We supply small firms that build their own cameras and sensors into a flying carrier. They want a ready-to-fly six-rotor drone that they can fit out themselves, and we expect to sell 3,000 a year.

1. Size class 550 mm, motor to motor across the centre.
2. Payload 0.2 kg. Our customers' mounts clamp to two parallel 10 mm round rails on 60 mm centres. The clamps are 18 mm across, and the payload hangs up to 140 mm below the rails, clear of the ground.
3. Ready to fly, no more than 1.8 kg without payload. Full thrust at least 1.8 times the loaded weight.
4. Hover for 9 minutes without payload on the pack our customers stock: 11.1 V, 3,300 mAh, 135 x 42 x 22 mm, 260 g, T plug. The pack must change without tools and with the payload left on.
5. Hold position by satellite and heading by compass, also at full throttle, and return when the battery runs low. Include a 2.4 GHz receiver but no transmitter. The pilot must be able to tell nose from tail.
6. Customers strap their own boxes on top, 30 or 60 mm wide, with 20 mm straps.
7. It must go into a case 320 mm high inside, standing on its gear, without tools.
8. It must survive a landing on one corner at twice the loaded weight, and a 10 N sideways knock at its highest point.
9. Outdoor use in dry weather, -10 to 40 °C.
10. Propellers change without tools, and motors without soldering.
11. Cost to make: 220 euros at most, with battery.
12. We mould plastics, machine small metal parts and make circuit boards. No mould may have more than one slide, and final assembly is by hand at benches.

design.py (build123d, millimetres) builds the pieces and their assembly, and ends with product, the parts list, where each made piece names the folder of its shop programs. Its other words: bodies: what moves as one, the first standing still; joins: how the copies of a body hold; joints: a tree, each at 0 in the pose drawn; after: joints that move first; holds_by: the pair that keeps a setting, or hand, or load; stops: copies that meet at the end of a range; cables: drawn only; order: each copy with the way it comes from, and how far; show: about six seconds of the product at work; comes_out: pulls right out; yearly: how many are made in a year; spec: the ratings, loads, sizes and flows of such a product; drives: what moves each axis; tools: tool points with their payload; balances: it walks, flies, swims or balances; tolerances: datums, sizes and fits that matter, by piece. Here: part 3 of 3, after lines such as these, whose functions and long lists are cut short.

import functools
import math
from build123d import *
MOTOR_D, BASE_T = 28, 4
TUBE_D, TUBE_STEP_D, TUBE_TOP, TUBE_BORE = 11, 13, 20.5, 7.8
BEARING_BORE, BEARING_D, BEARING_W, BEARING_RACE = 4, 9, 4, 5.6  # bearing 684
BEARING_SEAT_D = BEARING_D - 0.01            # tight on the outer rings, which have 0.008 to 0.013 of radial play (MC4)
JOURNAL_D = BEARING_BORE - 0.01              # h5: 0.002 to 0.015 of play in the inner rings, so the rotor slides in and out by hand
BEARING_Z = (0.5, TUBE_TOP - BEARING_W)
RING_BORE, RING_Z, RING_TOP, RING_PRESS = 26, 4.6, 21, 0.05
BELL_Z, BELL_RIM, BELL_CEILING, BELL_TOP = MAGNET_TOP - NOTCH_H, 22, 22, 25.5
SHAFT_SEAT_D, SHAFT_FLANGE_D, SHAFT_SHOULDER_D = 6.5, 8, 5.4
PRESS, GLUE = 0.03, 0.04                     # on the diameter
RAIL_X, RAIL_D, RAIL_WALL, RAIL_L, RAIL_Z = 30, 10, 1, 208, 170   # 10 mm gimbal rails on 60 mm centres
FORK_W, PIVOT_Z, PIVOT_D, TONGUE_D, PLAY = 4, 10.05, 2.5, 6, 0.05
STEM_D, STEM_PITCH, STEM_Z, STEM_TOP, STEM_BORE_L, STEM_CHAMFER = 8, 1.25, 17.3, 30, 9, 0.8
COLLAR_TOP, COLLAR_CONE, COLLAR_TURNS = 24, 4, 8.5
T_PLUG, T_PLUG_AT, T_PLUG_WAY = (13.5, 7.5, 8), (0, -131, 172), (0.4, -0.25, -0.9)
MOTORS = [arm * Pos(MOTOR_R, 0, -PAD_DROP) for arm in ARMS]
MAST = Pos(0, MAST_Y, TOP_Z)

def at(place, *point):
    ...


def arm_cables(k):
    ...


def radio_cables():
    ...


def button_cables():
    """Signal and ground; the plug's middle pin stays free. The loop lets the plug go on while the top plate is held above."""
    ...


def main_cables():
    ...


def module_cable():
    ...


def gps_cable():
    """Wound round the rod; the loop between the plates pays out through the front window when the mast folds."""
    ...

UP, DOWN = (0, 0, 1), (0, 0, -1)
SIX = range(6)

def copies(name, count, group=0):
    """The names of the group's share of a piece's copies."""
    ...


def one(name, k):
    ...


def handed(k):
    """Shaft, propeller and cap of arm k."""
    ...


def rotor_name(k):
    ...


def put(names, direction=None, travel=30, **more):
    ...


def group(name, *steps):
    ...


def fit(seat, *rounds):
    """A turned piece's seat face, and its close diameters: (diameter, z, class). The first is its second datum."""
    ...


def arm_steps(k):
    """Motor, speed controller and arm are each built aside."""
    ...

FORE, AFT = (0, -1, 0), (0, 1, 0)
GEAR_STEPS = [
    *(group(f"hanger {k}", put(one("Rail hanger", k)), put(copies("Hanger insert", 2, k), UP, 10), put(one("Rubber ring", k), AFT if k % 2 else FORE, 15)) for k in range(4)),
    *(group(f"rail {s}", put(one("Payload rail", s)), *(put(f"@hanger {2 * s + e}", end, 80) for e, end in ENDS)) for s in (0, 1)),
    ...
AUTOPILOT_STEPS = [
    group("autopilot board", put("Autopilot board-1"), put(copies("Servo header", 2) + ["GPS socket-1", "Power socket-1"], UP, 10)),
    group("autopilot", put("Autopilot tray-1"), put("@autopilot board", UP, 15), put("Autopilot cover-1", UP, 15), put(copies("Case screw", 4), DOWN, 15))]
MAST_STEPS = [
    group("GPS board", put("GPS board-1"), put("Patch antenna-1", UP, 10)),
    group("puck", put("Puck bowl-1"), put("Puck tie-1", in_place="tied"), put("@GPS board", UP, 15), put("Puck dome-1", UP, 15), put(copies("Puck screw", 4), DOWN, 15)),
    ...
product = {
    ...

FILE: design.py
    "joints": [
        *({"name": rotor_name(k), "type": "hinge", "on": "frame", "moves": rotor_name(k), "at": at(MOTORS[k], 0, 0, TUBE_TOP / 2), "axis": UP} for k in SIX),
        {"name": "mast fold", "type": "hinge", "on": "frame", "moves": "mast", "at": at(MAST, 0, 0, PIVOT_Z), "axis": (1, 0, 0), "range": [0, 90],
         "after": {"mast lock": 360 * COLLAR_TURNS}, "holds_by": ["Mast collar-1", "Mast base-1"]},
        {"name": "mast lock", "type": "screw", "on": "mast", "moves": "collar", "at": at(MAST, 0, 0, STEM_Z), "axis": UP, "pitch": STEM_PITCH,
         "range": [0, 360 * math.ceil((STEM_TOP - STEM_Z + 1) / STEM_PITCH)], "comes_out": True},      # off its thread, it stays on the rod
    ],
    "stops": [{"joint": "mast fold", "at": angle, "between": ["Mast stem-1", "Mast base-1"]} for angle in (0, 90)]
             + [{"joint": "mast lock", "at": 0, "between": ["Mast collar-1", "Mast base-1"]}],
    # 920 rpm/V on 11.1 V is 10,200 rpm; 0.0104 N m/A gives the peak at 9 A.
    "drives": [{"joint": rotor_name(k), "by": [one("Stator core", k), one("Flux ring", k)], "rated": 0.08, "peak": 0.09, "speed": 10200 * 6} for k in SIX],
    "tools": [{"on": "Payload rail-1", "at": [-RAIL_X, 0, RAIL_Z], "payload_kg": 0.2}],      # a gimbal hangs from both rails; closed eyes go on with a leg unscrewed
    "balances": True,
    # Rails:
    #   11.1 V, 54 A at full throttle: battery (82 A) - T plug, which is the only power switch - 14 AWG - power plate - six 15 A fuses - 16 AWG - six speed controllers, 9 A each.
    #   Ahead of these six the rail has no fuse, which could stop all rotors in flight.
    #   5 V, 0.3 A: power module on the plate (1 A fuse, 5.3 V 2 A) - five-core lead - latched power plug - diode - autopilot - receiver and GPS.
    #   Its back-up: the regulator of speed controller 1 - its servo lead - a second diode. Either feed alone flies the craft.
    #   3.3 V, 0.1 A: regulators on the autopilot (gyroscope, barometer, log memory) and on the GPS board (receiver, compass).
    # Each motor: three phases, through bullets, from the bridge of its own speed controller, which also reads its back EMF; no brake or encoder.
    #   All stators are wound alike and all controllers step A, B, C. Black, yellow and red on A, B and C turn rotors 2, 4 and 5 counter-clockwise;
    #   on rotors 1, 3 and 6 red and yellow change bullets, so that they turn clockwise. Each is run once before its propeller goes on.
    # Each speed controller: a servo lead from the autopilot's output of its rotor's number.
    # Receiver: five servo leads to inputs 1 to 5; the pilot stops the rotors from the transmitter.  GPS and compass: one six-core lead to the GPS socket.
    # Button: signal and ground to input 8. From power-up the autopilot keeps the rotors stopped until it is held for 1 s, and for 5 s more;
    #   held again after landing, it locks them; in flight it is ignored.
    # Battery watch: the module's divider - five-core lead - ADC 8. At 10.5 V the autopilot sounds the buzzer and returns, at 10.2 V it lands;
    #   the speed controllers throttle back only at 2.8 V a cell. The module's buzzer and its lamp at the plate's edge also tell arming and faults.
    "cables": [*(lead for k in SIX for lead in arm_cables(k)), *radio_cables(), *button_cables(), *main_cables(), module_cable(), gps_cable()],
    "order": [
        *(step for k in SIX for step in arm_steps(k)), *GEAR_STEPS, *AUTOPILOT_STEPS, *MAST_STEPS,
        put("Power plate-1"), put(copies("Feed fuse", 6), UP, 20), put("Main tie-1", in_place="tied"),
        *(step for k in SIX for step in (put(f"@arm {k}", UP, 30), put(copies("Bottom screw", 2, k), DOWN, 15))),
        put("Battery pad-1", DOWN, 10), put("@landing gear", DOWN, 40), put(copies("Hanger screw", 8), UP, 15),
        put("Battery-1", AFT, 170), put(copies("Battery strap", 2), in_place="threaded"),
        put(copies("Damping pad", 2) + ["Receiver tape-1"], UP, 45), put("@autopilot", UP, 45), put("Receiver-1", UP, 45),
        *(put(n, UP, 25) for n in [*copies("Servo plug", 16), "Power plug-1"]),
        put("GPS plug-1", UP, 25),      # on the puck's lead, which comes through the front window of the top plate held above
        put("Servo plug-17", UP, 25),      # on the button's lead, from the same plate
        put("@top plate", UP, 20), put(copies("Top screw", 24), UP, 15),
        # Each propeller comes moulded round its cap, and is spun on by hand against its running direction
        *(step for k in SIX for step in (group(f"propeller {k}", put(handed(k)[2]), put(handed(k)[1], DOWN, 15)), put(f"@propeller {k}", UP, 15))),
        put("T plug-1", FORE, 60), put("T socket-1", Vector(T_PLUG_WAY).normalized(), 15),
    ],
    "tolerances": {
        "Motor base": fit([MOTOR_D / 2 - 2, 2, 0], *((BEARING_SEAT_D, z + BEARING_W / 2, "JS6") for z in BEARING_Z)),
        "Flux ring": fit([MOTOR_D / 2 - 0.3, 0, RING_TOP], (RING_BORE, RING_TOP - 1, "JS6")),
        "Rotor bell": fit([MOTOR_D / 2 - 0.5, 0, RING_TOP], (RING_BORE + RING_PRESS, RING_TOP - 1, "js6"), (SHAFT_SEAT_D, BELL_TOP - 1.5, "JS6")),
        **{name: fit([SHAFT_SHOULDER_D / 2 - 0.3, 0, TUBE_TOP], (JOURNAL_D, TUBE_TOP / 2, "h5"), (SHAFT_SEAT_D + PRESS, BELL_TOP - 1.5, "js6"))
           for name in ("CCW shaft", "CW shaft")},
    },
    "show": [{"move": {rotor_name(k): (-1) ** k * turns * 360 for k in SIX}, "seconds": seconds, "steady": True} for turns, seconds in ((1, 1.5), (4, 1.5), (13, 3))],
    "spec": {"grams": 1600, "volts": 11.1, "watts": 220, "run_hours": 0.15, "use": "outdoor", "rpm": 5300},
}
